**Background**

Home cooks who make fresh pasta want even sheets and noodles without a motor. We plan a hand-cranked table-top pasta machine that rolls dough into sheets and cuts them into two widths of noodle. It is brushed clean, never washed, but damp hands and cloths reach it.

**Goals**

- Sheets at least 130 mm wide.
- At least six thickness settings, from 0.7 mm or thinner to 2.5 mm or thicker. No step may thin the sheet by more than 40%.
- A setting must not drift while dough passes. Changing it takes one hand and no more than 25 N.
- Two noodle widths: a broad ribbon and a fine noodle of at most 2 mm.
- One crank drives every function. The noodle cutter comes off without tools.
- Ten years of weekly home use without service.

**Constraints**

- Volume: 100,000 a year.
- Factory cost: no more than €25.
- Storage space with the crank taken out: 240 mm long, 190 mm deep, 140 mm high, cutter fitted.
- Mass: no more than 3 kg without the table clamp.
- Loads: stiff dough takes up to 5 N·m at the crank and pushes the sheeting rollers apart with up to 400 N. Cutting takes up to 2 N·m. The hand force must stay under 60 N.
- The machine must take our existing table clamp, which hooks in with a 10 mm round rod.
- Surfaces that touch dough must meet Regulation (EC) 1935/2004.

**Design reasoning**

## What the dough and the hand ask for

Three loads size the machine.

- **Parting force.** 400 N between the sheeting rollers, so about 200 N at each end.
- **Crank torque.** 5 N·m under 60 N needs a radius of at least 5/60 = 83 mm. I take 105 mm, which gives 48 N.
- **Tipping.** The hand works about 94 mm outside the feet: 48 N × 94 mm = 4.5 N·m. The weight holds back only 26 N × 81.5 mm = 2.1 N·m. The clamp is therefore needed for cranking, and its rod hooks into a 10.5 mm hole in the right side plate. That is only 6 mm inside the feet, so the rod must pull with 2.4 N·m / 6 mm = 400 N. If a trial shows that the clamp can't, the right feet must move outward.

## Where everything goes

Two pressed side plates stand 150 mm apart on a drawn base. Between them lie two sheeting rollers, 24.8 mm across and 149.6 mm long. The crank is on the right and the thickness dial on the left. The cutter hangs on the sloping back.

| Choice | Alternative | Why it loses |
|---|---|---|
| Cutter behind the body | Cutter on top | 105 mm of body + 39 mm of cutter = 144 mm, over the 140 mm limit, and it closes the feed slot |
| Crank swings below the table top | Crank that clears the table | With the axis 85 mm up and a grip of 11 mm radius, 74 mm is left: 5/0.074 = 68 N |
| Rollers from tube with plugs | Solid rollers | About 0.65 kg heavier, so 3.3 kg in all |
| Pressed plates | Die-cast frame | Its bores need machining; a press pierces all of a plate's bearing holes in one stroke, which serves the cost |
| One eccentric spindle | A screw at each end | The two ends would have to be set alike by hand |

The clamp already puts the machine at the table's edge, so the long crank costs no extra room.

## Holding a gap against 400 N

The rear roller spins on a spindle whose middle is 1.25 mm off its pivots. Half a turn moves the roller 2.5 mm. Three bearings with 0.05 mm of radial play each give way under load, so a drawn gap of 0.35 to 2.85 mm becomes 0.5 to 3.0 mm.

The force must not pass through a joint that can slip. On the right, one plate holds both the drive roller's journal and the spindle's pivot. On the left, a 2 mm brace does the same outside the gears. Each has both holes pierced in one hit.

The journals run greased in plain holes, without bushes, for cost. The drive journal at the crank plate sees 200/(13 × 1.2) = 13 MPa from the dough and up to about 5 MPa more from the crank. The spindle's pivot there sees 28 MPa, but it turns only when the gap is set.

The dough turns the spindle with up to 400 N × 1.25 mm = 0.5 N·m. I don't trust friction with that. A 3 mm pin on the brace enters a hole in the dial, 11.2 mm from its axis, and carries 45 N. Pulling the dial 2.5 mm frees it, against a spring of about 1.9 N/mm, squeezed 6 mm at rest and 8.5 mm when pulled: 11 to 16 N.

Seven evenly spaced holes would thin one step from 1.13 to 0.67 mm, which is 41%. I space them unevenly, for sheets of about 0.5, 0.7, 1.0, 1.45, 1.9, 2.5 and 3.0 mm. The largest step is then about a third.

## Gears whose centres move

The roller gears have 12 teeth of module 2.1, and their centres part to 27.8 mm under load. Standard 20° teeth, 29.4 mm over the tips, would have a contact ratio of about 0.5 there and lose drive between teeth. I use an 11° pressure angle and a tip of 31.3 mm. The line of contact is then 6.49 mm for a base pitch of 6.48 mm, just enough on paper. The gears' own play on their journals, 0.05 mm each, cuts it to 6.27 mm, so drive can be lost between teeth at the widest setting. Before release the dial's last hole must move to a gap of about 2.8 mm, which leaves 6.7 mm, and the drive must be tested there. Narrow necks make room for the long tips when the rollers close.

## Getting the dough off

A 0.3 mm spring-steel scraper lies on each sheeting roller. A 1.5 mm bar backs its flange over the full width, because the flange alone would twist away in the middle. The front blade is bent 8° and the rear one 14° further than they sit, to press through the tabs' play and the rear roller's swing.

## Two noodle widths in one unit

Each width has its own pair of grooved rollers, 15.8 mm across on 15 mm centres, so the lands overlap 0.8 mm and shear the sheet. Noodles are 5.2 and 1.6 mm wide. Combs lie in the grooves and lift them out. Between a land and the opposite groove's root there is 1.3 mm, so sheets are cut at 1.0 mm or thinner.

Three like sockets take the one crank. A cross pin gives it two lugs, which drive the socket through two keyways.

The cutter's hanger slides down into two hemmed brackets on the rear guard. Its weight seats it, and it lifts off by hand.

## Materials and processes at 100,000 a year

| Pieces | Material | Process and what it asks |
|---|---|---|
| Base, covers | Stainless 430, 0.8 and 0.5 mm | Drawn, trimmed, pierced, polished; rounded edges, holes after the draw |
| Side plates | DC01, 1.2 mm, chromed | Drawn rim, bearing holes in one hit |
| Light guards, apron, combs, scraper bars | Stainless 430, 0.5 mm; bars 1.5 mm | Progressive die; one thickness, end tabs in round holes |
| Rear and nose guard | S355, 1.5 and 1.2 mm, chromed | Progressive die; plated after welding |
| Brackets, hanger | DC01, 2 mm, chromed | Progressive die; soft steel for tight hems |
| Scrapers | Stainless 301, 0.3 mm | Progressive die; large bend radius |
| Brace, rails | S355, nickel plated | Compound die |
| Tie rods, lock pin | C10C, nickel plated | Cold headed; rods with rolled threads |
| Roller tubes | S235, chromed | Seats bored, outside ground |
| Plugs, spindle | Lead-free C45, nickel plated | Turned; flats milled |
| Cutting rollers | Lead-free C45, chromed | Turned from bar; sockets broached with chip room |
| Gears | Sintered steel | Pressed; one outline along the axis |
| Dial | Zinc, chromed | Die cast; draft, cap seat bored |
| Dial cap, grip, grip cap | ABS, the dial cap chromed | Moulded; draft, even walls |
| Crank | S355 rod, 7 mm, chromed | Bent; radius 1.7 diameters |

Screws, nuts, spacers, washers, standoffs, clips, the crank's pin and retainer, and the rubber feet are bought. The dial's spring is coiled from stainless wire.

## Building it from the crank side

1. Press the plugs into the tubes and pass the spindle through the rear roller.
2. Lay down the crank plate. Add tie rods, rollers, scrapers on their bars, guards and apron, then the dial plate.
3. Fit gears, spacers and the brace with its lock pin.
4. Screw on base and rails from below; add the feet.
5. Fit covers, dial, spring, washer, nut and cap.
6. Build the cutter likewise, its rollers as meshed pairs, and hang it.
7. Fit grip, retainer and cap to the crank.

## Check against the brief

| Target | Verdict |
|---|---|
| Sheet width 130 mm | Met: 149.6 mm rollers |
| Six settings, 0.7 to 2.5 mm, steps under 40% | Gaps met: seven, 0.5 to 3.0 mm, about a third; the gears' drive falls short at 3.0 mm |
| No drift; 25 N | Met: pinned; 16 N at full pull |
| Two noodle widths, the fine one at most 2 mm | Met: 5.2 and 1.6 mm |
| One crank; cutter off without tools | Met |
| Hand force 60 N | Met: 48 N |
| 400 N parting force; 5 and 2 N·m | Bearing pressures worked out; stiffness and the drive's strength to be tested |
| 240 × 190 × 140 mm | Met: 206 × 166 × 122 mm |
| 3 kg | Met: 2.65 kg |
| 10 mm clamp rod | Fit met: 10.5 mm hole; the clamp's 400 N pull isn't shown |
| Ten years' use | To be tested, above all bare bearings and gear teeth |
| Damp hands and cloths | Open: the crank's pin is bare steel and must become stainless or plated; the plated pieces need a corrosion test |
| Food contact | To be tested |
| €25 | Not costed, so undecided until pieces, plating and assembly are priced; pressed plates, bare bearings and sintered gears serve it |

The trade-offs I accept:

- The ribbon is narrower than many cooks expect of fettuccine.
- At narrow gaps the gear tips run partly on the necks, with an estimated speed ripple of 2%.
- At the loosest sizes the scrapers may press with only 0.04 N/mm, about what sticky dough needs. This must be tested; if dough sticks, the bars' tabs must fit tighter.
- Only friction and the hand keep the crank in its socket.
- The dial has ticks of growing length and no numbers.
- The greased bearings and oiled sintered gears rule out the dishwasher.

The cutter also rocks. The crank's upstroke can lift its end by 0.2/22.5 × 150 = 1.3 mm. Only friction in the brackets then keeps up to 20 N from lifting the 1.2 kg cutter further, but the pull itself makes that friction. It acts 94 + 81.5 = 175 mm from the middle and jams the hanger between the brackets' cheeks, with 20 × 175/22.5 = 156 N on each. Down the 58° slope the cutter's weight takes 10 N of the 20 N. The other 10 N need a friction coefficient of 10/(2 × 156) = 0.03, and even greasy steel has about 0.1. So the cutter stays on without a catch.

design.py (build123d, millimetres) builds the pieces and their assembly, and ends with product, the parts list, where each made piece names the folder of its shop programs. Its other words: bodies: what moves as one, the first standing still; joins: how the copies of a body hold; joints: a tree, each at 0 in the pose drawn; stops: copies that meet at the end of a range; couples: gears, screws, belts and cables; followers: pushed along until they touch; springs: their two ends; order: each copy with the way it comes from, and how far; show: about six seconds of the product at work; comes_out: pulls right out; pushed: stays until it is moved on; bends: pressed aside as the other moves; edge: stands at a table's edge; in_place: wound, tied or threaded where it sits; yearly: how many are made in a year; spec: the ratings, loads, sizes and flows of such a product. Part 1 of 2:

FILE: design.py
"""Hand-cranked pasta machine with a twin cutter.

Pieces are drawn as seen from the crank side: their X is the machine's y, their Y its z,
and their Z runs along the rollers.
"""
from math import acos, atan2, cos, degrees, pi, radians, sin, sqrt, tan

from build123d import *


def polar(start, length, angle):
    return start[0] + length * cos(radians(angle)), start[1] + length * sin(radians(angle))


# Base
FOOT_D, FOOT_H, FOOT_PITCH = 16, 5, 88
RAIL_W, RAIL_L, RAIL_T, RAIL_CORNER = 20, 104, 3, 5
BASE_T, BASE_L, BASE_W, BASE_H, BASE_CORNER = 0.8, 196, 118, 5.3, 12
BASE_STEP, BASE_EDGE, BASE_ROOT = 2, 2.4, 0.8
BASE_Y, BASE_TOP = 1.5, FOOT_H + RAIL_T + BASE_T
BOLT_X, BOLT_PITCH, BOLT_HOLE, BOLT_L = 81.5, 26, 4.5, 10

# Side plates and covers; an outline's corners are (y, z, radius)
WIDTH = 150
SIDE = WIDTH / 2
PLATE_T, PLATE_EDGE, RIM = 1.2, 2.4, 5
FLANGE, FLANGE_W = 11, 37  # the foot that is bolted to the base
COVER_T, COVER_EDGE, COVER_DEPTH, COVER_X = 0.5, 3, 11.5, 89
COVER_INSET = PLATE_T + 0.1
SLOPE = 58  # of the body's back and the cutter's front
BODY_BACK, CUTTER_NOSE = (21.5, 105.5), (23.5, 110.3)
BODY = [(-21.5, BASE_TOP, 4), (24.5, BASE_TOP, 4), (20, 57, 30), (*polar(BODY_BACK, 28, -SLOPE), 8), (*BODY_BACK, 6),
        (-33.5, 105.5, 6), (-52, 91.5, 6), (-52, 72.5, 6), (-42, 62, 6), (-18, 62, 8)]
CUTTER = [(*CUTTER_NOSE, 6), (*polar(CUTTER_NOSE, 31.5, -SLOPE), 6), (106, 91.5, 6), (109, 98.5, 6), (98.5, 121, 6),
          (46.5, 122.5, 8)]
CLAMP_AT, CLAMP_DIMPLE = (-2, 31), (16, 1, 13)
CLAMP_SEAT = 10.5  # a table clamp's 10 mm rod bears in the plate, clear of the thin cover
CRANK_SCREW, CUTTER_SCREW = (8, 77.5), (61.5, 113.2)
DIAL_SCREW = (1, 50)
STANDOFF_D, STANDOFF_L = 4.2, 12
SCREW_DIMPLE, SOCKET_DIMPLE, SCREW_SUNK = (6.6, 1.5, 3.3), (14, 1, 11), 0.3  # across, deep, hole

# Tie rods
ROD_D, ROD_THREAD, ROD_NECK, ROD_HOLE, ROD_END, ROD_LONG_END = 6, 4, 3.55, 4.2, 6, 13
BODY_RODS, CUTTER_RODS = [(-44.5, 75.5), (23.5, 82)], [(67.8, 94.2), (100.5, 99)]

# Sheeting rollers
DRIVE = (-26.5, 85)
ROLLER_D, END_PLAY = 24.8, 0.2  # ground from 25 mm tube
HALF = SIDE - END_PLAY
GAP_MIN, ECCENTRIC = 0.35, 1.25  # once the dough has taken up the bearings' play, the gap is 0.5 to 3
REAR = polar(DRIVE, ROLLER_D + GAP_MIN, 0)
PIVOT = polar(REAR, ECCENTRIC, 0)
TUBE_BORE, SEAT_D, SEAT_L, PRESS_FIT, LEAD_IN = 21, 21.6, 10, 0.02, 0.5
KNURL_D, KNURL_L = SEAT_D - 0.1, 3  # turned under size, so that only the knurl's crests bite
BEARING, PILOT_BEARING, PIN_BEARING, PIVOT_BEARING, SPINDLE_BEARING = 13, 10, 8, 6, 9  # greased for life
PLAY = 0.1  # comes off each journal
HUB_HOLE = 16  # lets the rear roller swing

# Crank sockets, all three alike
SOCKET_X, SOCKET_D, SOCKET_DEPTH = 86.5, 7.2, 12
KEYWAY_SPAN, KEYWAY_W, KEYWAY_DEPTH = 10.4, 2.7, 8.5
CHIP_ROOM_D, CHIP_ROOM_W = 11, 2  # the groove that the keyways run out into

# Gears and brace
TEETH, GEAR_X, GEAR_W = 12, 77, 5.8
# Long teeth at a low pressure angle still meet pair after pair at the widest gap; necks clear their tips at the narrowest
ROLLER_GEAR = dict(module=2.1, angle=11, tip=31.3, root=18.4, backlash=0.2, bore=BEARING, flats=11.5, necked=True)
NECK_W, NECK_D, FLANK_D = 2.45, 21.8, 25.1  # a neck's width, where it flares, and where the involute begins
CUTTER_GEAR = dict(module=1.25, angle=20, tip=17.5, root=11.8, backlash=0.15, bore=PIN_BEARING, flats=6.5)
SPACER_D, SPACER_L, BRACE_T, BRACE_EYE = 8, 7, 2, 5.2
BRACE_X = SIDE + PLATE_T + SPACER_L
CLIP_GROOVE, CLIP_SLOT, CLIP_D, CLIP_T, CLIP_X, STUB_X = 6, 0.75, 12, 0.7, GEAR_X + GEAR_W + 0.1, 85.5  # DIN 6799 size 6

# Dial
DIAL_X, DIAL_D, DIAL_L, DIAL_EDGE = 89.5, 34, 18, 3
DIAL_BORE, DIAL_FLOOR, DIAL_HUB, DIAL_FLATS = 28, 4, 9, 4.6
SETTINGS = (0, 31, 53, 75, 97, 125, 180)  # degrees, for sheets of 0.5, 0.7, 1, 1.45, 1.9, 2.5 and 3
DIAL_TURN = SETTINGS[-1]
TICK_W, TICK_DEPTH, TICK_L, TICK_STEP = 0.8, 0.4, 5, 1.5  # in place of numbers, the ticks grow with the gap
INDEX_R, INDEX_DEPTH = 1.5, 0.5  # the crease in the cover's edge that the ticks are read against
LOCK_R, LOCK_D, LOCK_HOLE, LOCK_TRACK, LOCK_REACH, PULL = 11.2, 3, 3.2, 2, 3.9, 2.5
COLLAR_D, COLLAR_L, LOCK_SEAT = 6, 3.6, 4  # of the lock pin
LOCK = polar(PIVOT, LOCK_R, 90)
SPRING_D, SPRING_WIRE, SPRING_L, SPRING_FREE, SPRING_COILS = 11.5, 0.9, 8, 14, 2.5
SPRING_SEAT, SPRING_POCKET = 1.5, 12.4
WASHER_X, WASHER_D, WASHER_T = DIAL_X + SPRING_SEAT + SPRING_L, 12, 1
SPINDLE_THREAD, SPINDLE_THREAD_L, RELIEF_D, RELIEF_W, PIVOT_L = 4, 7, 3, 1.2, 4
RELIEF_X = WASHER_X + 0.6  # leaves a land that centres the washer
CAP_T, CAP_L, CAP_EDGE, CAP_PLAY, CAP_DEPTH = 1, 3, 1.5, 0.05, 13
ARMS, ARM_W, BARB, BARB_LEAD, BARB_ANGLE = 6, 5.5, 0.35, 1.3, 30  # the cap's snap arms
CATCH_D, CATCH_W, CAP_LEDGE = 29, 2, 0.7  # the dial's groove for the barbs, and the ledge that the arms stand on
PRY_W, PRY_L, PRY_AT = 4, 5, 45  # lets a blade under the cap's edge

# Cutting rollers
CUTTER_D, GROOVE_ROOT, CUTTER_CENTRES, CUTTER_RISE = 15.8, 11.6, 15, 8.5
WIDE_AT = (42.5, 100.5)
NARROW_AT = polar(WIDE_AT, 33, CUTTER_RISE)
WIDE, NARROW, SHEAR_GAP = 5.2, 1.6, 0.1  # noodle widths, and the gap between two lands
WIDE_IDLER, NARROW_IDLER = (polar(at, CUTTER_CENTRES, CUTTER_RISE) for at in (WIDE_AT, NARROW_AT))
COMB_T, COMB_ANGLE, COMB_GAP, TOOTH_L, COMB_L, COMB_LIP = 0.5, 25, 0.15, 5.8, 13.5, 3
COMB_TABS, COMB_HOLE, COMB_FIT = (7.2, 10.8), 2, 0.06  # tight tabs keep the teeth in the grooves

# Folded strips: middle line, thickness, inside radius, and end tabs as (leg, distance along it)
TAB_HOLE, TAB_FIT, TAB_L, TAB_LEAD, STOUT_HOLE = 2.5, -0.05, 1.5, 0.6, 3
TAB_EASE = 0.3  # more room for a stiff strip's tab that lies beyond its bends
REAR_T, NOSE_T, SLIDE_T, SLIDE_PLAY = 1.5, 1.2, 2, 0.2  # two guards and four layers of hem carry the cutter
CREST, HANG_GAP = (18.8, 102.2), 4 * SLIDE_T + 3 * SLIDE_PLAY
CUTTER_CREST = polar(CREST, HANG_GAP + (REAR_T + NOSE_T) / 2, 90 - SLOPE)
FRONT_GUARD = dict(line=[(-18.5, 96.6), (-34.8, 101.3), (-49.3, 90.5), (-49.3, 72), (-37, 66)], t=0.5, r=1,
                   tabs=[(0, 3.5), (0, 13), (3, 10.5)])
REAR_GUARD = dict(line=[(-10, 98.9), CREST, polar(CREST, 24.5, -SLOPE), (23, 73.5)], t=REAR_T, r=REAR_T,
                  tabs=[(0, 2.5), (0, 21), (2, 7)], hole=STOUT_HOLE, ease=TAB_EASE)
APRON = dict(line=[(BASE_Y - 27, 9.2), (BASE_Y, 22), (BASE_Y + 27, 9.2)], t=0.5, r=1, tabs=[(0, 15), (1, 15)])
NOSE_GUARD = dict(line=[(47.5, 110.2), (30.2, 108.2), polar(CUTTER_CREST, 3, -SLOPE), polar(CUTTER_CREST, 20.5, -SLOPE),
                        (43.8, 90.4)], t=NOSE_T, r=NOSE_T, tabs=[(0, 2), (0, 14), (3, 3.6)], hole=STOUT_HOLE, ease=TAB_EASE)
MIDDLE_GUARD = dict(line=[(52.5, 110.5), (61.3, 116.5), (79.5, 115)], t=0.5, r=1, tabs=[(0, 2.5), (1, 10.5)])
TAIL_GUARD = dict(line=[(85.5, 116.3), (96, 118.5), (106, 97.5), (103.5, 93.8), (95.7, 94.6)], t=0.5, r=1,
                  tabs=[(0, 2.5), (3, 6.3)])
SCRAPER_T, SCRAPER_ANGLE, FRONT_BLADE, REAR_BLADE = 0.3, 40, 11, 20
FRONT_PRELOAD, REAR_PRELOAD = 8, 14  # degrees, for the tumbled tabs' play and the rear roller's swing
BAR_T, BAR_W, BAR_AT = 1.5, 11, 0.7  # the bar under each scraper's flange, and how far behind its heel

# The cutter's slide: lengths run down the slope from the crest, widths from the middle
SLIDE_TOP, SLIDE_END, EAR_L, EAR_LIP, LIP_L = 2.5, 31, 2.5, 8.5, 5.2
BRACKET_X, HEM_R, FOLD_PITCH = 74.5, SLIDE_T + SLIDE_PLAY, 5
HANGER_FOLD = BRACKET_X - SLIDE_T - SLIDE_PLAY / 2 - (HEM_R + SLIDE_T / 2)
BRACKET_FOLD = HANGER_FOLD - FOLD_PITCH
FLARE, FLARE_ANGLE = 1, 30  # the lead-in at the hems' mouths

# Crank and grip
CRANK_D, CRANK_R, CRANK_BEND, CRANK_ANGLE = 7, 105, 12, 15.7
CRANK_X, ELBOW_X, WRIST_X, GRIP_X = SOCKET_X - SOCKET_DEPTH, 115.5, 129.5, 143.5
LUG_D, LUG_HOLE, LUG_L, LUG_AT = 2.5, 2.48, 10, 6  # a cross pin gives the two lugs
GRIP_AT = polar(DRIVE, CRANK_R, CRANK_ANGLE)
GRIP_NOSE_D, GRIP_D, RIB_D, RIB_FROM, GRIP_L, FLUTES, FLUTE_R, FLUTE_DEPTH = 15.5, 20, 21.8, 17, 53, 12, 3.5, 0.6
GRIP_CAP_L, GRIP_CAP_D, RECESS_D, RECESS = 10.5, 19, 13.5, 1
GRIP_BORE, GRIP_NOSE, SPIGOT_L, SPIGOT_D, SPIGOT_PLAY, BOSS_D = 7.25, 3, 8, 17, 0.03, 10.4
RIDGE_D, RIDGE_H = 18.8, 0.4  # the energy director on the cap's shoulder, 90 degrees
RETAINER_D, RETAINER_T, RETAINER_BITE, LEDGE_D, LEDGE_AT = 15.3, 0.3, 0.2, 13.8, 15
GRIP_FLOOR = GRIP_CAP_L - RECESS - 2
CRANK_END = GRIP_X + GRIP_L + GRIP_FLOOR - END_PLAY
DRAFT, CORE_DRAFT = 1, 0.6

# Dough
NIP = polar(DRIVE, (ROLLER_D + GAP_MIN) / 2, 0)
DOUGH_W = 134
DOUGH_FOLDS = [(-13, 36), (-13, 25), (-17.5, 20), (-22, 26), (-29, 39), (-45, 42), (-68, 35), (-83, 21), (-83, 8),
               (-77, 4.5), (-72, 12), (-61, 23), (-40, 27), (-29, 21), (-30, 12)]
DOUGH_LIES, DOUGH_TAIL = (-38, -54), (-76, -107)  # on the base, and on the table


# ---------------------------------------------------------------- shared features

def revolved(profile):
    """A solid of revolution about Z from (radius, z) corners."""
    with BuildPart() as body:
        with BuildSketch(Plane.XZ):
            with BuildLine():
                Polyline(profile, close=True)
            make_face()
        revolve(axis=Axis.Z)
    return body.part


def sleeve(outside, bore, length):
    with BuildPart() as piece:
        with BuildSketch():
            Circle(outside / 2)
            Circle(bore / 2, mode=Mode.SUBTRACT)
        extrude(amount=length)
    return piece.part


def outline(corners, inset=0):
    with BuildSketch() as face:
        Polygon(*[c[:2] for c in corners], align=None)
        for y, z, radius in corners:
            fillet(face.vertices().sort_by_distance((y, z, 0))[0], radius)
        if inset:
            offset(amount=-inset)
    return face.sketch


def section(line, t, r, **_):
    """The section of a folded strip."""
    with BuildSketch() as face:
        with BuildLine():
            FilletPolyline(line, radius=r + t / 2) if len(line) > 2 else Line(line)
        trace(line_width=t)
    return face.sketch


def tab_places(line, tabs, **_):
    """Centre and direction of each end tab."""
    ways = [degrees(atan2(b[1] - a[1], b[0] - a[0])) for a, b in zip(line, line[1:])]
    return [Location(polar(line[leg], along, ways[leg]), ways[leg]) for leg, along in tabs]


def tab_width(t, hole=TAB_HOLE, fit=TAB_FIT, **_):
    """A tab's diagonal is its hole's diameter plus the fit."""
    return sqrt((hole + fit) ** 2 - t ** 2)


def tab_holes(strip, place=Location()):
    sizes = [strip.get("hole", TAB_HOLE) + (strip.get("ease", 0) if leg else 0) for leg, _ in strip["tabs"]]
    return [((place * tab).position, size) for tab, size in zip(tab_places(**strip), sizes)]


def folded(strip):
    """A folded strip that spans the side plates, with pointed tabs on both ends."""
    with BuildPart() as tab:
        Box(tab_width(**strip), strip["t"], WIDTH + 2 * TAB_L)
        chamfer(tab.edges().filter_by(Axis.Y), TAB_LEAD)
    with BuildPart() as piece:
        extrude(section(**strip), SIDE, dir=(0, 0, 1), both=True)
        with Locations(tab_places(**strip)):
            add(tab.part)
    return piece.part


def pierced(blank, holes):
    with BuildPart() as piece:
        add(blank)
        for at, d in holes:
            with Locations(at):
                Cylinder(d / 2, 2 * RIM, mode=Mode.SUBTRACT)
    return piece.part


def mirrored(piece):
    return mirror(piece, Plane.XY)


# ---------------------------------------------------------------- base

def base_form(skin, margin=0):
    """All that lies more than skin under the base's top side."""
    with BuildPart() as form:
        with BuildSketch(Plane.XY.offset(-skin)):
            step = BASE_STEP + skin
            RectangleRounded(BASE_L - 2 * step, BASE_W - 2 * step, BASE_CORNER - step)
        extrude(amount=BASE_T - BASE_H)
        with BuildSketch(Plane.XY.offset(BASE_T - BASE_H - skin)):
            RectangleRounded(BASE_L + 2 * margin, BASE_W + 2 * margin, BASE_CORNER + margin)
        extrude(amount=-BASE_H)
        fillet(form.faces().sort_by(Axis.Z)[-1].edges(), BASE_EDGE - skin)
        fillet(form.faces().filter_by(Plane.XY).sort_by(Axis.Z)[1].inner_wires()[0].edges(), BASE_ROOT + skin)
    return form.part


def make_base():
    with BuildPart() as base:
        add(base_form(0))
        add(base_form(BASE_T), mode=Mode.SUBTRACT)
        with GridLocations(2 * BOLT_X, BOLT_PITCH, 2, 2):
            Hole(BOLT_HOLE / 2)
    return base.part


def make_rail():
    """Under each side plate: it takes the table clamp's pull and the crank's rocking to the feet."""
    with BuildPart() as rail:
        with BuildSketch():
            RectangleRounded(RAIL_W, RAIL_L, RAIL_CORNER)
        extrude(amount=RAIL_T)
        with GridLocations(0, BOLT_PITCH, 1, 2):
            Hole(BOLT_HOLE / 2)
    return rail.part


# ---------------------------------------------------------------- scrapers, combs and guards

def scraper(blade):
    """About its roller's axis: the blade lies on the roller just under the gap."""
    tip = polar((0, 0), (ROLLER_D + SCRAPER_T) / 2, -SCRAPER_ANGLE)
    heel = polar(tip, blade, -SCRAPER_ANGLE - 90)
    return dict(line=[tip, heel, polar(heel, BAR_AT + BAR_W, 180)], t=SCRAPER_T, r=4 * SCRAPER_T)


FLIP = Rot(0, 180, 0)
SCRAPER_BAR = dict(line=[(0, 0), (-BAR_W, 0)], t=BAR_T, r=BAR_T, tabs=[(0, 2), (0, BAR_W - 2)], hole=STOUT_HOLE)
SCRAPER_BARS = [roller * Location(scraper(blade)["line"][1]) * Pos(-BAR_AT, -(SCRAPER_T + BAR_T) / 2)
                for roller, blade in ((Location(DRIVE), FRONT_BLADE), (Location(REAR) * FLIP, REAR_BLADE))]
COMB_TIP = polar((0, 0), (GROOVE_ROOT + COMB_T) / 2 + COMB_GAP, -COMB_ANGLE)
COMB_HEEL = polar(COMB_TIP, COMB_L, -COMB_ANGLE - 90)
COMB = dict(line=[COMB_TIP, COMB_HEEL, polar(COMB_HEEL, COMB_LIP, 180 - COMB_ANGLE)], t=COMB_T, r=COMB_T,
            tabs=[(0, along) for along in COMB_TABS], hole=COMB_HOLE, fit=COMB_FIT)
WIDE_COMBS = [Location(WIDE_AT, CUTTER_RISE), Location(WIDE_IDLER, CUTTER_RISE) * FLIP]
NARROW_COMBS = [Location(NARROW_AT, CUTTER_RISE), Location(NARROW_IDLER, CUTTER_RISE) * FLIP]


def grooves(noodle, idler=False):
    """Middles of a cutting roller's grooves; the idler's face the drive roller's lands."""
    count = int(HALF / noodle) + 1
    return [(k + 0.5) * noodle for k in range(-count, count) if k % 2 != idler]


def make_comb(noodle):
    with BuildPart() as comb:
        add(folded(COMB))
        with Locations(Location(COMB_TIP, -COMB_ANGLE)):
            with Locations([(0, 0, z) for z in grooves(noodle, idler=True)]):
                Box(2 * COMB_T, 2 * TOOTH_L, noodle + 4 * SHEAR_GAP, mode=Mode.SUBTRACT)
    return comb.part


def make_wide_comb():
    return make_comb(WIDE)


def make_narrow_comb():
    return make_comb(NARROW)


def make_scraper(blade):
    with BuildPart() as piece:
        extrude(section(**scraper(blade)), HALF, dir=(0, 0, 1), both=True)
    return piece.part


def make_front_scraper():
    return make_scraper(FRONT_BLADE)


def make_rear_scraper():
    return make_scraper(REAR_BLADE)


def make_scraper_bar():
    """It holds a scraper's flange all along, so that the blade presses as hard in the middle as at the ends."""
    return folded(SCRAPER_BAR)


def make_front_guard():
    return folded(FRONT_GUARD)


def make_rear_guard():
    return folded(REAR_GUARD)


def make_apron():
    return folded(APRON)


def make_nose_guard():
    return folded(NOSE_GUARD)


def make_middle_guard():
    return folded(MIDDLE_GUARD)


def make_tail_guard():
    return folded(TAIL_GUARD)


# ---------------------------------------------------------------- the cutter's slide: Y off the rear guard, Z up its slope

HANGER_Y, HEM_H, SLOT_R = HANG_GAP - SLIDE_T / 2, 2 * HEM_R + SLIDE_T, HEM_R - SLIDE_T / 2
BRACKET_L, HANGER_L = SLIDE_END - SLIDE_TOP - EAR_L, SLIDE_END - SLIDE_TOP
CHEEK_X, FLARE_L = BRACKET_X - SLIDE_T / 2, FLARE / tan(radians(FLARE_ANGLE))
BRACKET_MOUTH = [(CHEEK_X - HEM_R, HEM_H), (CHEEK_X - HEM_R, HEM_H / 2), (BRACKET_FOLD, HEM_H / 2)]
HANGER_MOUTH = [(BRACKET_FOLD - FOLD_PITCH, HANGER_Y - HEM_R), (HANGER_FOLD, HANGER_Y - HEM_R)]


def hem(web, lip):
    """The section of a web that ends along X, with a lip folded back to its right."""
    with BuildSketch() as face:
        with BuildLine():
            flat = FilletPolyline(web, radius=HEM_R) if len(web) > 2 else Line(web)
            fold = JernArc(web[-1], flat % 1, HEM_R, -180)
            PolarLine(fold @ 1, lip, direction=fold % 1)
        trace(line_width=SLIDE_T)
    return face.sketch


def flare(mouth):
    """The room that opens a hem's slot at its lower end, along the slot's middle line."""
    with BuildPart() as room:
        for start, end in zip(mouth, mouth[1:]):
            with BuildSketch():
                SlotCenterPoint((Vector(start) + Vector(end)) / 2, end, 2 * (SLOT_R + FLARE))
            extrude(amount=FLARE_L + 0.2, taper=FLARE_ANGLE)
    return room.part


def make_bracket():
    """A hem with an upright cheek; the two brackets' cheeks keep the hanger from rocking."""
    web = [(CHEEK_X, HEM_H), (CHEEK_X, SLIDE_T / 2), (BRACKET_FOLD, SLIDE_T / 2)]
    with BuildPart() as bracket:
        extrude(hem(web, LIP_L), BRACKET_L / 2, dir=(0, 0, -1))
        with Locations((0, 0, -BRACKET_L / 2)):
            add(flare(BRACKET_MOUTH), mode=Mode.SUBTRACT)
        mirror(about=Plane.XY)
    return bracket.part

def make_hanger():
    """Its hems slide into the brackets' hems until its ears land on them."""
    with BuildPart() as hanger:
        extrude(hem([(0, HANGER_Y), (HANGER_FOLD, HANGER_Y)], EAR_LIP), HANGER_L, dir=(0, 0, 1))
        Box(2 * (HANGER_FOLD - LIP_L), 2 * (HANGER_Y - HEM_R), 2 * BRACKET_L, mode=Mode.SUBTRACT)
        add(flare(HANGER_MOUTH), mode=Mode.SUBTRACT)
        mirror(about=Plane.YZ)
    return hanger.part

# ---------------------------------------------------------------- side plates

BODY_HOLES = [(DRIVE, BEARING), *[(at, ROD_HOLE) for at in BODY_RODS],
              *tab_holes(FRONT_GUARD), *tab_holes(REAR_GUARD), *tab_holes(APRON),
              *[hole for place in SCRAPER_BARS for hole in tab_holes(SCRAPER_BAR, place)]]
CRANK_PLATE_HOLES = BODY_HOLES + [(PIVOT, PIVOT_BEARING), (CLAMP_AT, CLAMP_SEAT), (CRANK_SCREW, STANDOFF_D)]
DIAL_PLATE_HOLES = BODY_HOLES + [(PIVOT, HUB_HOLE), (DIAL_SCREW, STANDOFF_D)]
CUTTER_HOLES = [(WIDE_IDLER, PIN_BEARING), (NARROW_IDLER, PIN_BEARING), (CUTTER_SCREW, STANDOFF_D),
                *[(at, ROD_HOLE) for at in CUTTER_RODS],
                *tab_holes(NOSE_GUARD), *tab_holes(MIDDLE_GUARD), *tab_holes(TAIL_GUARD),
                *[hole for place in WIDE_COMBS + NARROW_COMBS for hole in tab_holes(COMB, place)]]
SOCKET_PLATE_HOLES = CUTTER_HOLES + [(WIDE_AT, BEARING), (NARROW_AT, BEARING)]
GEAR_PLATE_HOLES = CUTTER_HOLES + [(WIDE_AT, PIN_BEARING), (NARROW_AT, PIN_BEARING)]
BOLT_YS = (BASE_Y - BOLT_PITCH / 2, BASE_Y + BOLT_PITCH / 2)


def plate_form(corners, skin, depth):
    """All that lies more than skin inside a side plate's outer face."""
    with BuildPart() as form:
        with BuildSketch(Plane.XY.offset(skin)):
            add(outline(corners, skin))
        extrude(amount=depth - skin)
        fillet(form.faces().sort_by(Axis.Z)[0].edges(), PLATE_EDGE - skin)
    return form.part


def body_plate(holes):
    with BuildPart() as plate:
        add(plate_form(BODY, 0, FLANGE))
        add(plate_form(BODY, PLATE_T, FLANGE), mode=Mode.SUBTRACT)
        with BuildSketch(Plane.XY.offset(RIM)):
            Rectangle(2 * WIDTH, 2 * WIDTH)
            with Locations((BASE_Y, BASE_TOP)):
                Rectangle(FLANGE_W, RIM, mode=Mode.SUBTRACT)
        extrude(amount=FLANGE, mode=Mode.SUBTRACT)
        with Locations([Pos(y, BASE_TOP, BOLT_X - SIDE) * Rot(90, 0, 0) for y in BOLT_YS]):
            Cylinder(BOLT_HOLE / 2, RIM, mode=Mode.SUBTRACT)
    return pierced(plate.part, holes)


def cutter_plate(holes):
    with BuildPart() as plate:
        add(plate_form(CUTTER, 0, RIM))
        add(plate_form(CUTTER, PLATE_T, RIM), mode=Mode.SUBTRACT)
    return pierced(plate.part, holes)


def make_crank_plate():
    return body_plate(CRANK_PLATE_HOLES)


def make_dial_plate():
    return mirrored(body_plate(DIAL_PLATE_HOLES))


def make_socket_plate():
    return cutter_plate(SOCKET_PLATE_HOLES)


def make_gear_plate():
    return mirrored(cutter_plate(GEAR_PLATE_HOLES))


# ---------------------------------------------------------------- covers

CRANK_COVER = dict(corners=BODY, dimples=[(CRANK_SCREW, SCREW_DIMPLE), (DRIVE, SOCKET_DIMPLE), (CLAMP_AT, CLAMP_DIMPLE)], holes=[])
DIAL_COVER = dict(corners=BODY, dimples=[(DIAL_SCREW, SCREW_DIMPLE)], holes=[(PIVOT, PIVOT_BEARING + 1), (LOCK, COLLAR_D + 1)],
                  index=True)
SOCKET_COVER = dict(corners=CUTTER, dimples=[(CUTTER_SCREW, SCREW_DIMPLE), (WIDE_AT, SOCKET_DIMPLE), (NARROW_AT, SOCKET_DIMPLE)], holes=[])
GEAR_COVER = dict(corners=CUTTER, dimples=[(CUTTER_SCREW, SCREW_DIMPLE)], holes=[])


def cover_form(skin, depth, corners, dimples, index=False, **_):
    """All that lies more than skin inside a cover's outer face."""
    with BuildPart() as form:
        with BuildSketch(Plane.XY.offset(-skin)):
            add(outline(corners, COVER_INSET + skin))
        extrude(amount=skin - depth)
        fillet(form.faces().sort_by(Axis.Z)[-1].edges(), COVER_EDGE - skin)
        for at, (across, deep, _) in dimples:
            mouth = across / 2 + skin * tan(pi / 8)
            with Locations((*at, -skin - deep / 2)):
                Cone(mouth - deep, mouth, deep, mode=Mode.SUBTRACT)
        if index:
            with Locations(Pos(PIVOT[0], BODY_BACK[1] - COVER_INSET - COVER_EDGE, -COVER_EDGE) * Rot(45, 0, 0)):
                with Locations((0, COVER_EDGE - INDEX_DEPTH + INDEX_R, 0)):
                    Cylinder(INDEX_R + skin, 2 * COVER_EDGE, mode=Mode.SUBTRACT)
    return form.part


def cover_holes(dimples, holes, **_):
    return holes + [(at, dimple[2]) for at, dimple in dimples]


def cover(sizes):
    with BuildPart() as shell:
        add(cover_form(0, COVER_DEPTH, **sizes))
        add(cover_form(COVER_T, COVER_DEPTH, **sizes), mode=Mode.SUBTRACT)
        if sizes["corners"] is BODY:
            with Locations((BASE_Y, BASE_TOP, -COVER_EDGE)):  # clears the foot nuts
                Box(FLANGE_W, RIM, COVER_DEPTH, align=(Align.CENTER, Align.CENTER, Align.MAX), mode=Mode.SUBTRACT)
    return pierced(shell.part, cover_holes(**sizes))


def make_crank_cover():
    return cover(CRANK_COVER)


def make_dial_cover():
    return mirrored(cover(DIAL_COVER))


def make_socket_cover():
    return cover(SOCKET_COVER)


def make_gear_cover():
    return mirrored(cover(GEAR_COVER))


# ---------------------------------------------------------------- tie rods and brace

def rod_profile(left_end, thread_d=ROD_THREAD):
    def end(length):
        neck = [(ROD_D / 2, SIDE), (ROD_NECK / 2, SIDE), (ROD_NECK / 2, SIDE + 0.7)]
        return neck + [(thread_d / 2, SIDE + 0.7), (thread_d / 2, SIDE + length), (0, SIDE + length)]
    return [(r, -z) for r, z in end(left_end)[::-1]] + end(ROD_END)


def make_tie_rod():
    return revolved(rod_profile(ROD_LONG_END))


def make_cutter_rod():
    return revolved(rod_profile(ROD_END))


BRACE_HOLES = [(DRIVE, PILOT_BEARING), (PIVOT, PIVOT_BEARING), (LOCK, LOCK_SEAT), *[(at, ROD_HOLE) for at in BODY_RODS]]


def brace_outline():
    with BuildSketch() as face:
        Polygon(*BODY_RODS, LOCK, polar(DRIVE, BRACE_EYE, 90), align=None)
        offset(amount=BRACE_EYE)
    return face.sketch


def make_brace():
    """The drive roller's pilot and the spindle both run in it, which fixes the gap at this end; it keeps the gears on."""
    with BuildPart() as brace:
        extrude(brace_outline(), BRACE_T)
    return pierced(brace.part, BRACE_HOLES)


SPIGOT_R, SPIGOT_END, LOCK_L = (LOCK_SEAT - PLAY) / 2, END_PLAY - BRACE_T, DIAL_X + LOCK_REACH - BRACE_X - BRACE_T
LOCK_PIN = [(0, SPIGOT_END), (SPIGOT_R, SPIGOT_END), (SPIGOT_R, 0), (COLLAR_D / 2, 0), (COLLAR_D / 2, COLLAR_L),
            (LOCK_D / 2, COLLAR_L), (LOCK_D / 2, LOCK_L - 0.3), (LOCK_D / 2 - 0.3, LOCK_L), (0, LOCK_L)]


def make_lock_pin():
    """Its collar is welded on the brace, so that only a short nose bends when the locked dial is forced."""
    return revolved(LOCK_PIN)


# ---------------------------------------------------------------- rollers, plugs and spindle

def journal(d, start, end):
    """Corners of a journal with a chamfered end."""
    return [(d / 2, start), (d / 2, end - LEAD_IN), (d / 2 - LEAD_IN, end)]


def socketed(shaft):
    with BuildPart() as piece:
        add(shaft)
        with Locations((0, 0, SOCKET_X)):
            CounterSinkHole(SOCKET_D / 2, SOCKET_D / 2 + LEAD_IN, SOCKET_DEPTH, 90)
            Box(KEYWAY_SPAN, KEYWAY_W, 2 * KEYWAY_DEPTH, mode=Mode.SUBTRACT)
        with Locations((0, 0, SOCKET_X - KEYWAY_DEPTH - CHIP_ROOM_W / 2)):
            Cylinder(CHIP_ROOM_D / 2, CHIP_ROOM_W, mode=Mode.SUBTRACT)
    return piece.part


def flatted(shaft, across, start, end):
    """Two flats between start and end along the axis."""
    with BuildPart() as piece:
        add(shaft)
        with Locations((0, 0, (start + end) / 2)), GridLocations(0, across + RIM, 1, 2):
            Box(ROLLER_D, RIM, abs(end - start), mode=Mode.SUBTRACT)
    return piece.part


PLUG_R, PLUG_Z, HUB_END = (SEAT_D + PRESS_FIT) / 2, HALF - SEAT_L, BRACE_X - 0.4
PLUG = [(PLUG_R - LEAD_IN / 2, PLUG_Z), (PLUG_R, PLUG_Z + 2 * LEAD_IN), (PLUG_R, HALF - KNURL_L - LEAD_IN),
        (KNURL_D / 2, HALF - KNURL_L), (KNURL_D / 2, HALF)]
SOCKET_PLUG = PLUG + journal(BEARING - PLAY, HALF, SOCKET_X)
HUB_PLUG = PLUG + journal(BEARING - PLAY, HALF, HUB_END)
DRIVE_PLUG = HUB_PLUG + journal(PILOT_BEARING - PLAY, HUB_END, BRACE_X + BRACE_T + 2 * LEAD_IN)


def solid_profile(profile, bore=0):
    return [(bore / 2, profile[0][1]), *profile, (bore / 2, profile[-1][1])]


def make_roller_tube():
    with BuildPart() as tube:
        Cylinder(ROLLER_D / 2, 2 * HALF)
        Hole(TUBE_BORE / 2)
        with Locations((0, 0, HALF), (0, 0, -HALF)):
            Cylinder(SEAT_D / 2, 2 * SEAT_L, mode=Mode.SUBTRACT)
    return tube.part


def make_socket_plug():
    return socketed(revolved(solid_profile(SOCKET_PLUG)))


def make_drive_plug():
    return flatted(revolved(solid_profile(DRIVE_PLUG)), ROLLER_GEAR["flats"] - PLAY, GEAR_X, HUB_END)


def make_hub_plug():
    return flatted(revolved(solid_profile(HUB_PLUG, SPINDLE_BEARING)), ROLLER_GEAR["flats"] - PLAY, GEAR_X, HUB_END)


def make_bush_plug():
    return revolved(solid_profile(PLUG, SPINDLE_BEARING))


SPINDLE_SHOULDER, SPINDLE_END = BRACE_X - END_PLAY, WASHER_X + SPINDLE_THREAD_L
DIAL_PIVOT = [((PIVOT_BEARING - PLAY) / 2, SPINDLE_SHOULDER), ((PIVOT_BEARING - PLAY) / 2, WASHER_X),
              *journal(SPINDLE_THREAD, WASHER_X, SPINDLE_END)]
PLATE_PIVOT = journal(PIVOT_BEARING - PLAY, HALF, HALF + PIVOT_L)


def make_spindle():
    """About its pivots, dial end toward +Z."""
    with BuildPart() as spindle:
        add(flatted(revolved(solid_profile(DIAL_PIVOT)), DIAL_FLATS - PLAY, DIAL_X, WASHER_X))
        with Locations((0, 0, RELIEF_X)):
            add(sleeve(PIVOT_BEARING, RELIEF_D, RELIEF_W), mode=Mode.SUBTRACT)
        add(mirrored(revolved(solid_profile(PLATE_PIVOT))))
        with BuildSketch(Plane.XY.offset(-HALF)), Locations((-ECCENTRIC, 0)):
            Circle((SPINDLE_BEARING - PLAY) / 2)
        extrude(amount=HALF + SPINDLE_SHOULDER)
    return spindle.part


GEAR_STUB = journal(PIN_BEARING - PLAY, HALF, STUB_X)
SOCKET_STUB = journal(BEARING - PLAY, HALF, SOCKET_X)
IDLER_STUB = journal(PIN_BEARING - PLAY, HALF, HALF + PIVOT_L)


def cutting_roller(noodle, idler):
    right = IDLER_STUB if idler else SOCKET_STUB
    blank = [(r, -z) for r, z in GEAR_STUB[::-1]] + [(CUTTER_D / 2, -HALF), (CUTTER_D / 2, HALF)] + right
    with BuildPart() as roller:
        with BuildSketch(Plane.XZ):
            Polygon(*solid_profile(blank), align=None)
            with Locations([(GROOVE_ROOT / 2, z) for z in grooves(noodle, idler)]):
                Rectangle(CUTTER_D, noodle + SHEAR_GAP, align=(Align.MIN, Align.CENTER), mode=Mode.SUBTRACT)
            with Locations((CLIP_GROOVE / 2, -CLIP_X)):
                Rectangle(CUTTER_D, CLIP_SLOT, align=(Align.MIN, Align.MAX), mode=Mode.SUBTRACT)
        revolve(axis=Axis.Z)
    shaft = flatted(roller.part, CUTTER_GEAR["flats"] - PLAY, -GEAR_X, -STUB_X)
    return shaft if idler else socketed(shaft)


def make_wide_roller():
    return cutting_roller(WIDE, idler=False)


def make_wide_idler():
    return cutting_roller(WIDE, idler=True)


def make_narrow_roller():
    return cutting_roller(NARROW, idler=False)


def make_narrow_idler():
    return cutting_roller(NARROW, idler=True)


# ---------------------------------------------------------------- gears

def double_d(bore, flats, **_):
    with BuildSketch() as face:
        Circle(bore / 2)
        Rectangle(bore + 1, flats, mode=Mode.INTERSECT)
    return face.sketch


def toothed(module, angle, tip, root, backlash, necked=False, **_):
    """An involute spur gear's outline; below the involute its teeth run radially, or have a neck."""
    pitch = module * TEETH / 2
    base = pitch * cos(radians(angle))
    start = FLANK_D / 2 if necked else base

    def involute(r):
        return tan(acos(base / r)) - acos(base / r)

    def flank(r):
        half = (pi * module - backlash) / (4 * pitch) + involute(pitch) - involute(r)
        return polar((0, 0), r, degrees(half))

    with BuildSketch() as tooth:
        with BuildLine():
            if necked:
                neck = Polyline((0, 0), (0, NECK_W / 2), (NECK_D / 2, NECK_W / 2))
                TangentArc(neck @ 1, flank(start), tangent=(1, 0))
            else:
                Line((0, 0), flank(start))
            Spline([flank(start + (tip / 2 - start) * (k / 5) ** 2) for k in range(6)])
            mirror(about=Plane.XZ)
            Line(flank(tip / 2), (flank(tip / 2)[0], -flank(tip / 2)[1]))
        make_face()
    with BuildSketch() as face:
        Circle(root / 2)
        with PolarLocations(0, TEETH):
            add(tooth.sketch)
        fillet([v for v in face.vertices() if abs(Vector(v).length - root / 2) < 0.01], 0.3 * module)
    return face.sketch


def gear(sizes):
    with BuildPart() as wheel:
        with BuildSketch():
            add(toothed(**sizes))
            add(double_d(**sizes), mode=Mode.SUBTRACT)
        extrude(amount=GEAR_W)
    return wheel.part


def make_roller_gear():
    return gear(ROLLER_GEAR)


def make_cutter_gear():
    return gear(CUTTER_GEAR)


# ---------------------------------------------------------------- dial

def taper(length, angle=DRAFT):
    return length * tan(radians(angle))


DIAL_PARTING, HUB_L = DIAL_L - DIAL_EDGE, SPRING_SEAT + SPRING_L - PULL


def pry_notch():
    with BuildPart() as notch:
        with BuildSketch(Plane.XY.offset(DIAL_L - PRY_L)), PolarLocations(DIAL_BORE / 2 + 1, 1, PRY_AT):
            Rectangle(DIAL_D - DIAL_BORE, PRY_W)
        extrude(amount=PRY_L + 1, taper=-3 * DRAFT)
    return notch.part


def make_dial():
    """A cup whose floor has one lock hole for each gap, in a track whose ends stop it."""
    r, inside = DIAL_D / 2, DIAL_BORE / 2
    ledge = DIAL_L - CAP_DEPTH
    with BuildPart() as dial:
        with BuildSketch(Plane.XZ) as profile:
            with BuildLine():
                Polyline((r, DIAL_PARTING), (r - taper(DIAL_PARTING), 0), (0, 0), (0, HUB_L),
                         (DIAL_HUB / 2 - taper(HUB_L), HUB_L), (DIAL_HUB / 2, SPRING_SEAT),
                         (SPRING_POCKET / 2, SPRING_SEAT), (SPRING_POCKET / 2 + taper(DIAL_FLOOR), DIAL_FLOOR),
                         (inside - CAP_LEDGE - 2 * taper(ledge - DIAL_FLOOR), DIAL_FLOOR), (inside - CAP_LEDGE, ledge),
                         (CATCH_D / 2, ledge), (CATCH_D / 2, ledge + CATCH_W), (inside, ledge + CATCH_W),
                         (inside, DIAL_L), (r - DIAL_EDGE + 0.5, DIAL_L))
                RadiusArc((r - DIAL_EDGE + 0.5, DIAL_L), (r, DIAL_PARTING), DIAL_EDGE + 0.5)
            make_face()
            fillet(profile.vertices().filter_by_position(Axis.Y, SPRING_SEAT, DIAL_FLOOR), 0.3)
        revolve(axis=Axis.Z)
        extrude(double_d(PIVOT_BEARING, DIAL_FLATS), HUB_L, mode=Mode.SUBTRACT)
        with BuildSketch():
            SlotArc(CenterArc((0, 0), LOCK_R, 90, DIAL_TURN, mode=Mode.PRIVATE), LOCK_HOLE + 0.2)
        extrude(amount=LOCK_TRACK, mode=Mode.SUBTRACT)
        fillet(dial.edges(Select.LAST).group_by(Axis.Z)[-1], 0.3)
        for k, setting in enumerate(SETTINGS):
            with Locations(Rot(0, 0, -90 - setting)):
                with Locations((LOCK_R, 0)):
                    Cylinder(LOCK_HOLE / 2, 2 * DIAL_FLOOR, mode=Mode.SUBTRACT)
                with Locations(Pos(r - taper(DIAL_PARTING), 0, 0) * Rot(0, DRAFT, 0)):
                    Box(2 * TICK_DEPTH, TICK_W, 2 * (TICK_L + k * TICK_STEP), mode=Mode.SUBTRACT)
        add(pry_notch(), mode=Mode.SUBTRACT)
    return dial.part


def cap_arms():
    """The wedges that the cap's arms are left standing in."""
    with BuildPart() as arms:
        with BuildSketch(Plane.XY.offset(-CAP_L)), PolarLocations(DIAL_BORE / 2, ARMS, 180 / ARMS):
            Rectangle(2 * ARM_W, ARM_W)
        extrude(amount=CAP_L - CAP_DEPTH, taper=3 * DRAFT)
    return arms.part


BARB_ROOT = CATCH_W - CAP_DEPTH + CAP_PLAY
BARB_CREST = BARB_ROOT - CAP_PLAY - BARB

def make_dial_cap():
    """It snaps in under a thumb, so no press force goes through the spindle: barbs of 30 degrees in and 45 out."""
    r, crest = DIAL_BORE / 2 - CAP_PLAY, DIAL_BORE / 2 + BARB
    face = r - taper(-BARB_ROOT, CORE_DRAFT)
    with BuildPart() as cap:
        Cylinder(DIAL_D / 2, CAP_L, align=(Align.CENTER, Align.CENTER, Align.MAX))
        add(cap_arms())
        add(revolved([
            (0, 0), (face, 0), (r, BARB_ROOT), (crest, BARB_CREST), (crest, BARB_LEAD - CAP_DEPTH),
            (crest - taper(BARB_LEAD, BARB_ANGLE), -CAP_DEPTH), (r - CAP_T, -CAP_DEPTH), (face - CAP_T, -CAP_T), (0, -CAP_T)]),
            mode=Mode.INTERSECT)
        fillet(cap.edges().filter_by_position(Axis.Z, -CAP_L, -CAP_L).filter_by(GeomType.LINE), CAP_T / 2)
        fillet(cap.edges().filter_by_position(Axis.Z, -CAP_T, -CAP_T), CAP_EDGE - CAP_T)
        fillet(cap.faces().sort_by(Axis.Z)[-1].edges(), CAP_EDGE)
    return cap.part


def make_dial_spring():
    return sleeve(SPRING_D, SPRING_D - 2 * SPRING_WIRE, SPRING_L)

# ---------------------------------------------------------------- crank and grip

CRANK_LINE = [(0, 0, CRANK_X), (0, 0, ELBOW_X), (CRANK_R, 0, WRIST_X), (CRANK_R, 0, CRANK_END)]


def make_crank():
    with BuildPart() as crank:
        with BuildLine():
            FilletPolyline(CRANK_LINE, radius=CRANK_BEND)
        with BuildSketch(Plane.XY.offset(CRANK_X)):
            Circle(CRANK_D / 2)
        sweep()
        chamfer(crank.faces().filter_by(GeomType.PLANE).edges(), LEAD_IN)
        with Locations(Pos(0, 0, CRANK_X + LUG_AT) * Rot(0, 90, 0)):
            Cylinder(LUG_HOLE / 2, LUG_L, mode=Mode.SUBTRACT)
    return crank.part


GRIP_ROOM = [(0, 0), (GRIP_BORE / 2, 0), (GRIP_BORE / 2, GRIP_NOSE), (LEDGE_D / 2 - 0.8, GRIP_NOSE),
             (LEDGE_D / 2, LEDGE_AT), (RETAINER_D / 2 + 0.3, LEDGE_AT), (SPIGOT_D / 2, GRIP_L), (0, GRIP_L)]


def make_grip():
    with BuildPart() as grip:
        for z in (RIB_FROM, GRIP_L):
            r = RIB_D / 2 - taper(GRIP_L - z, 0.7)
            with BuildSketch(Plane.XY.offset(z)):
                Circle(r)
                with PolarLocations(r + FLUTE_R - FLUTE_DEPTH, FLUTES, 180 / FLUTES):
                    Circle(FLUTE_R, mode=Mode.SUBTRACT)
        loft(ruled=True)
        with Locations((0, 0, RIB_FROM / 2)):
            Cone(GRIP_NOSE_D / 2, GRIP_D / 2 - 0.2, RIB_FROM)
        fillet(grip.edges().sort_by(Axis.Z)[0], 1)
        add(revolved(GRIP_ROOM), mode=Mode.SUBTRACT)
        for z in (GRIP_NOSE, LEDGE_AT):
            fillet(grip.edges().filter_by_position(Axis.Z, z, z).filter_by(GeomType.CIRCLE).sort_by(SortBy.RADIUS)[-1], 0.5)
    return grip.part


def make_grip_cap():
    """Its spigot locates it in the grip; its boss is the grip's outer bearing, and its floor takes the hand's push."""
    spigot, inside = SPIGOT_D / 2 - SPIGOT_PLAY, SPIGOT_D / 2 - 1.3
    with BuildPart() as cap:
        add(revolved([
            (0, GRIP_CAP_L - RECESS), (RECESS_D / 2 - 0.3, GRIP_CAP_L - RECESS), (RECESS_D / 2, GRIP_CAP_L),
            (GRIP_CAP_D / 2, GRIP_CAP_L), (GRIP_D / 2 + 0.2, 0),
            (RIDGE_D / 2 + RIDGE_H, 0), (RIDGE_D / 2, -RIDGE_H), (RIDGE_D / 2 - RIDGE_H, 0), (spigot, 0),
            (spigot - taper(SPIGOT_L - 1), 1 - SPIGOT_L), (spigot - 0.3, -SPIGOT_L),
            (inside, -SPIGOT_L), (inside - taper(SPIGOT_L + GRIP_FLOOR), GRIP_FLOOR), (BOSS_D / 2 + taper(GRIP_FLOOR), GRIP_FLOOR),
            (BOSS_D / 2, 0), (GRIP_BORE / 2 + taper(GRIP_FLOOR), 0), (GRIP_BORE / 2, GRIP_FLOOR), (0, GRIP_FLOOR)]))
        fillet(cap.faces().sort_by(Axis.Z)[-1].outer_wire().edges(), 1)
        fillet(cap.edges().filter_by_position(Axis.Z, GRIP_FLOOR, GRIP_FLOOR), 0.4)
    return cap.part


# ---------------------------------------------------------------- bought parts and the dough

def make_nut(height=3.2):
    with BuildPart() as nut:  # ISO 4032 M4
        with BuildSketch():
            RegularPolygon(3.5, 6, major_radius=False)
        extrude(amount=height)
        add(revolved([(2, 0), (3.45, 0), (4.1, 0.5), (4.1, height - 0.5), (3.45, height), (2, height)]), mode=Mode.INTERSECT)
    return nut.part


def make_brace_nut():
    return make_nut(2)  # ISO 4035 M4


def make_dial_nut():
    with BuildPart() as nut:  # ISO 10511 M4
        add(make_nut())
        add(revolved([(2, 3.2), (3.3, 3.2), (2.8, 5), (2, 5)]))
    return nut.part


def cross_screw(profile, recess):
    with BuildPart() as screw:
        add(revolved(profile))
        with Locations((0, 0, profile[-1][1])), PolarLocations(0, 2, 0, 180):
            with Locations(Rot(0, 45, 0)):
                Box(recess / sqrt(2), recess / 5, recess / sqrt(2), mode=Mode.SUBTRACT)
    return screw.part


def make_base_screw():  # ISO 7045 M4
    return cross_screw([(0, -BOLT_L), (2, -BOLT_L), (2, 0), (4, 0), (4, 1.4), (2.45, 3.1), (0, 3.1)], 4.4)


def make_cover_screw():  # ISO 7046 M3 x 8
    return cross_screw([(0, -8), (1.5, -8), (1.5, -1.5), (2.75, -0.25), (2.75, 0), (0, 0)], 3.2)


def make_crank_pin():  # ISO 8734
    r = LUG_D / 2
    return revolved([(0, 0), (r - 0.1, 0), (r, 0.4), (r, LUG_L - 0.2), (r - 0.2, LUG_L), (0, LUG_L)])


def make_standoff():
    return sleeve(STANDOFF_D, 3, STANDOFF_L)


def make_spacer():
    return sleeve(SPACER_D, 4.3, SPACER_L)


def make_dial_washer():
    return sleeve(WASHER_D, 4.3, WASHER_T)


def make_retainer():
    """A push-on washer: its six springy teeth bite into the rod."""
    with BuildPart() as retainer:
        add(sleeve(RETAINER_D, CRANK_D - RETAINER_BITE, RETAINER_T))
        with PolarLocations(CRANK_D / 2, 6):
            Box(2.4, 1, 2 * RETAINER_T, mode=Mode.SUBTRACT)
    return retainer.part


def make_clip():
    with BuildPart() as clip:  # DIN 6799
        add(sleeve(CLIP_D, CLIP_GROOVE, CLIP_T))
        with BuildSketch():
            Polygon((0, -2.6), (CLIP_D / 2, -3.5), (CLIP_D / 2, 3.5), (0, 2.6), align=None)
        extrude(amount=CLIP_T, mode=Mode.SUBTRACT)
    return clip.part


def make_foot():
    return revolved([(0, 0), (FOOT_D / 2, 0), (6.7, -FOOT_H), (0, -FOOT_H)])


def make_dough():
    top, bottom = polar(NIP, 10, 90), polar(NIP, 25, -90)
    lying, tail = [(y, BASE_TOP + GAP_MIN / 2) for y in DOUGH_LIES], [(y, GAP_MIN / 2) for y in DOUGH_TAIL]
    with BuildPart() as dough:
        with BuildSketch():
            with BuildLine():
                JernArc(top, (0, 1), 80, -11)
                Line(top, bottom)
                Spline([bottom, *DOUGH_FOLDS, lying[0]], tangents=[(0, -1), (-1, 0)])
                Line(lying)
                Spline(lying[1], tail[0], tangents=[(-1, 0), (-1, 0)])
                Line(tail)
            trace(line_width=GAP_MIN)
        extrude(amount=DOUGH_W / 2, dir=(0, 0, 1), both=True)
    return dough.part


# ---------------------------------------------------------------- assembly

def right(x=0, at=(0, 0), turn=0):
    """A place x to the right of the middle, its Z toward the crank."""
    return Pos(x, *at) * Plane.YZ.location * Rot(0, 0, turn)


def left(x=0, at=(0, 0), turn=0):
    """A place x to the left of the middle, its Z toward the dial."""
    return right(-x, at, turn) * Rot(180, 0, 0)


UP_SLOPE = (0, *polar((0, 0), 1, 180 - SLOPE))
MESH = 180 / TEETH
CUTTER_AXES = [(WIDE_AT, CUTTER_RISE), (WIDE_IDLER, CUTTER_RISE + MESH), (NARROW_AT, CUTTER_RISE), (NARROW_IDLER, CUTTER_RISE + MESH)]
NUT_X = SIDE + PLATE_T

if __name__ == "__main__":
    slide = Plane((0, *polar(polar(CREST, REAR_T / 2, 90 - SLOPE), SLIDE_END, -SLOPE)), x_dir=(1, 0, 0), z_dir=UP_SLOPE).location
    bolts = [(x, y) for x in (BOLT_X, -BOLT_X) for y in BOLT_YS]
    nut, screw, foot, base_screw, clip = make_nut(), make_cover_screw(), make_foot(), make_base_screw(), make_clip()
    standoff, spacer, rail, brace_nut, bar = make_standoff(), make_spacer(), make_rail(), make_brace_nut(), make_scraper_bar()
    tube, roller_gear, cutter_gear, bracket = make_roller_tube(), make_roller_gear(), make_cutter_gear(), make_bracket()
    tie_rod, cutter_rod, wide_comb, narrow_comb = make_tie_rod(), make_cutter_rod(), make_wide_comb(), make_narrow_comb()
    screw_places = [(right, CRANK_SCREW), (left, DIAL_SCREW), (right, CUTTER_SCREW), (left, CUTTER_SCREW)]
    assembly = Compound(children=[
        Pos(0, BASE_Y, BASE_TOP) * make_base(),  # Base-1
        *[Pos(x, BASE_Y, FOOT_H) * rail for x in (-BOLT_X, BOLT_X)],  # Rail
        *[Pos(0, BASE_Y, FOOT_H) * place * foot for place in GridLocations(2 * BOLT_X, FOOT_PITCH, 2, 2)],  # Foot
        *[Pos(x, y, FOOT_H) * Rot(180, 0, 0) * base_screw for x, y in bolts],  # Base screw
        *[Pos(x, y, BASE_TOP + PLATE_T) * Rot(0, 0, 90) * nut for x, y in bolts],  # Base nut
        right(SIDE) * make_crank_plate(),  # Crank plate-1
        right(-SIDE) * make_dial_plate(),  # Dial plate-1
        right(COVER_X) * make_crank_cover(),  # Crank cover-1
        right(-COVER_X) * make_dial_cover(),  # Dial cover-1
        *[side(SIDE, at) * standoff for side, at in screw_places],  # Standoff
        *[side(COVER_X - SCREW_SUNK, at) * screw for side, at in screw_places],  # Cover screw
        *[right(0, at) * tie_rod for at in BODY_RODS],  # Tie rod
        *[right(NUT_X, at) * nut for at in BODY_RODS],  # Rod nut
        *[left(NUT_X, at) * spacer for at in BODY_RODS],  # Spacer
        right(-BRACE_X - BRACE_T) * make_brace(),  # Brace-1
        *[left(BRACE_X + BRACE_T, at) * brace_nut for at in BODY_RODS],  # Brace nut
        left(BRACE_X + BRACE_T, LOCK) * make_lock_pin(),  # Lock pin-1
        right() * make_front_guard(),  # Front guard-1
        right() * make_rear_guard(),  # Rear guard-1
        right() * make_apron(),  # Apron-1
        right(0, DRIVE) * make_front_scraper(),  # Front scraper-1
        right(0, REAR) * FLIP * make_rear_scraper(),  # Rear scraper-1
        *[right() * place * bar for place in SCRAPER_BARS],  # Scraper bar
        *[slide * Pos(0, 0, BRACKET_L / 2) * Rot(0, turn, 0) * bracket for turn in (0, 180)],  # Bracket
        *[right(0, at) * tube for at in (DRIVE, REAR)],  # Roller tube
        right(0, DRIVE, CRANK_ANGLE) * make_socket_plug(),  # Socket plug-1
        left(0, DRIVE) * make_drive_plug(),  # Drive plug-1
        right(0, REAR) * make_bush_plug(),  # Bush plug-1
        left(0, REAR, MESH) * make_hub_plug(),  # Hub plug-1
        *[left(GEAR_X, at, turn) * roller_gear for at, turn in ((DRIVE, 0), (REAR, MESH))],  # Roller gear
        left(0, PIVOT) * make_spindle(),  # Spindle-1
        left(DIAL_X, PIVOT) * make_dial(),  # Dial-1
        left(DIAL_X + SPRING_SEAT, PIVOT) * make_dial_spring(),  # Dial spring-1
        left(WASHER_X, PIVOT) * make_dial_washer(),  # Dial washer-1
        left(WASHER_X + WASHER_T, PIVOT) * make_dial_nut(),  # Dial nut-1
        left(DIAL_X + DIAL_L, PIVOT) * Rot(0, 0, PRY_AT) * make_dial_cap(),  # Dial cap-1
        right(0, DRIVE, CRANK_ANGLE) * make_crank(),  # Crank-1
        right(CRANK_X + LUG_AT, DRIVE, CRANK_ANGLE) * Rot(0, 90, 0) * Pos(0, 0, -LUG_L / 2) * make_crank_pin(),  # Crank pin-1
        right(GRIP_X, GRIP_AT) * make_grip(),  # Grip-1
        right(GRIP_X + LEDGE_AT + END_PLAY, GRIP_AT) * make_retainer(),  # Retainer-1
        right(GRIP_X + GRIP_L, GRIP_AT) * make_grip_cap(),  # Grip cap-1
        right(SIDE) * make_socket_plate(),  # Socket plate-1
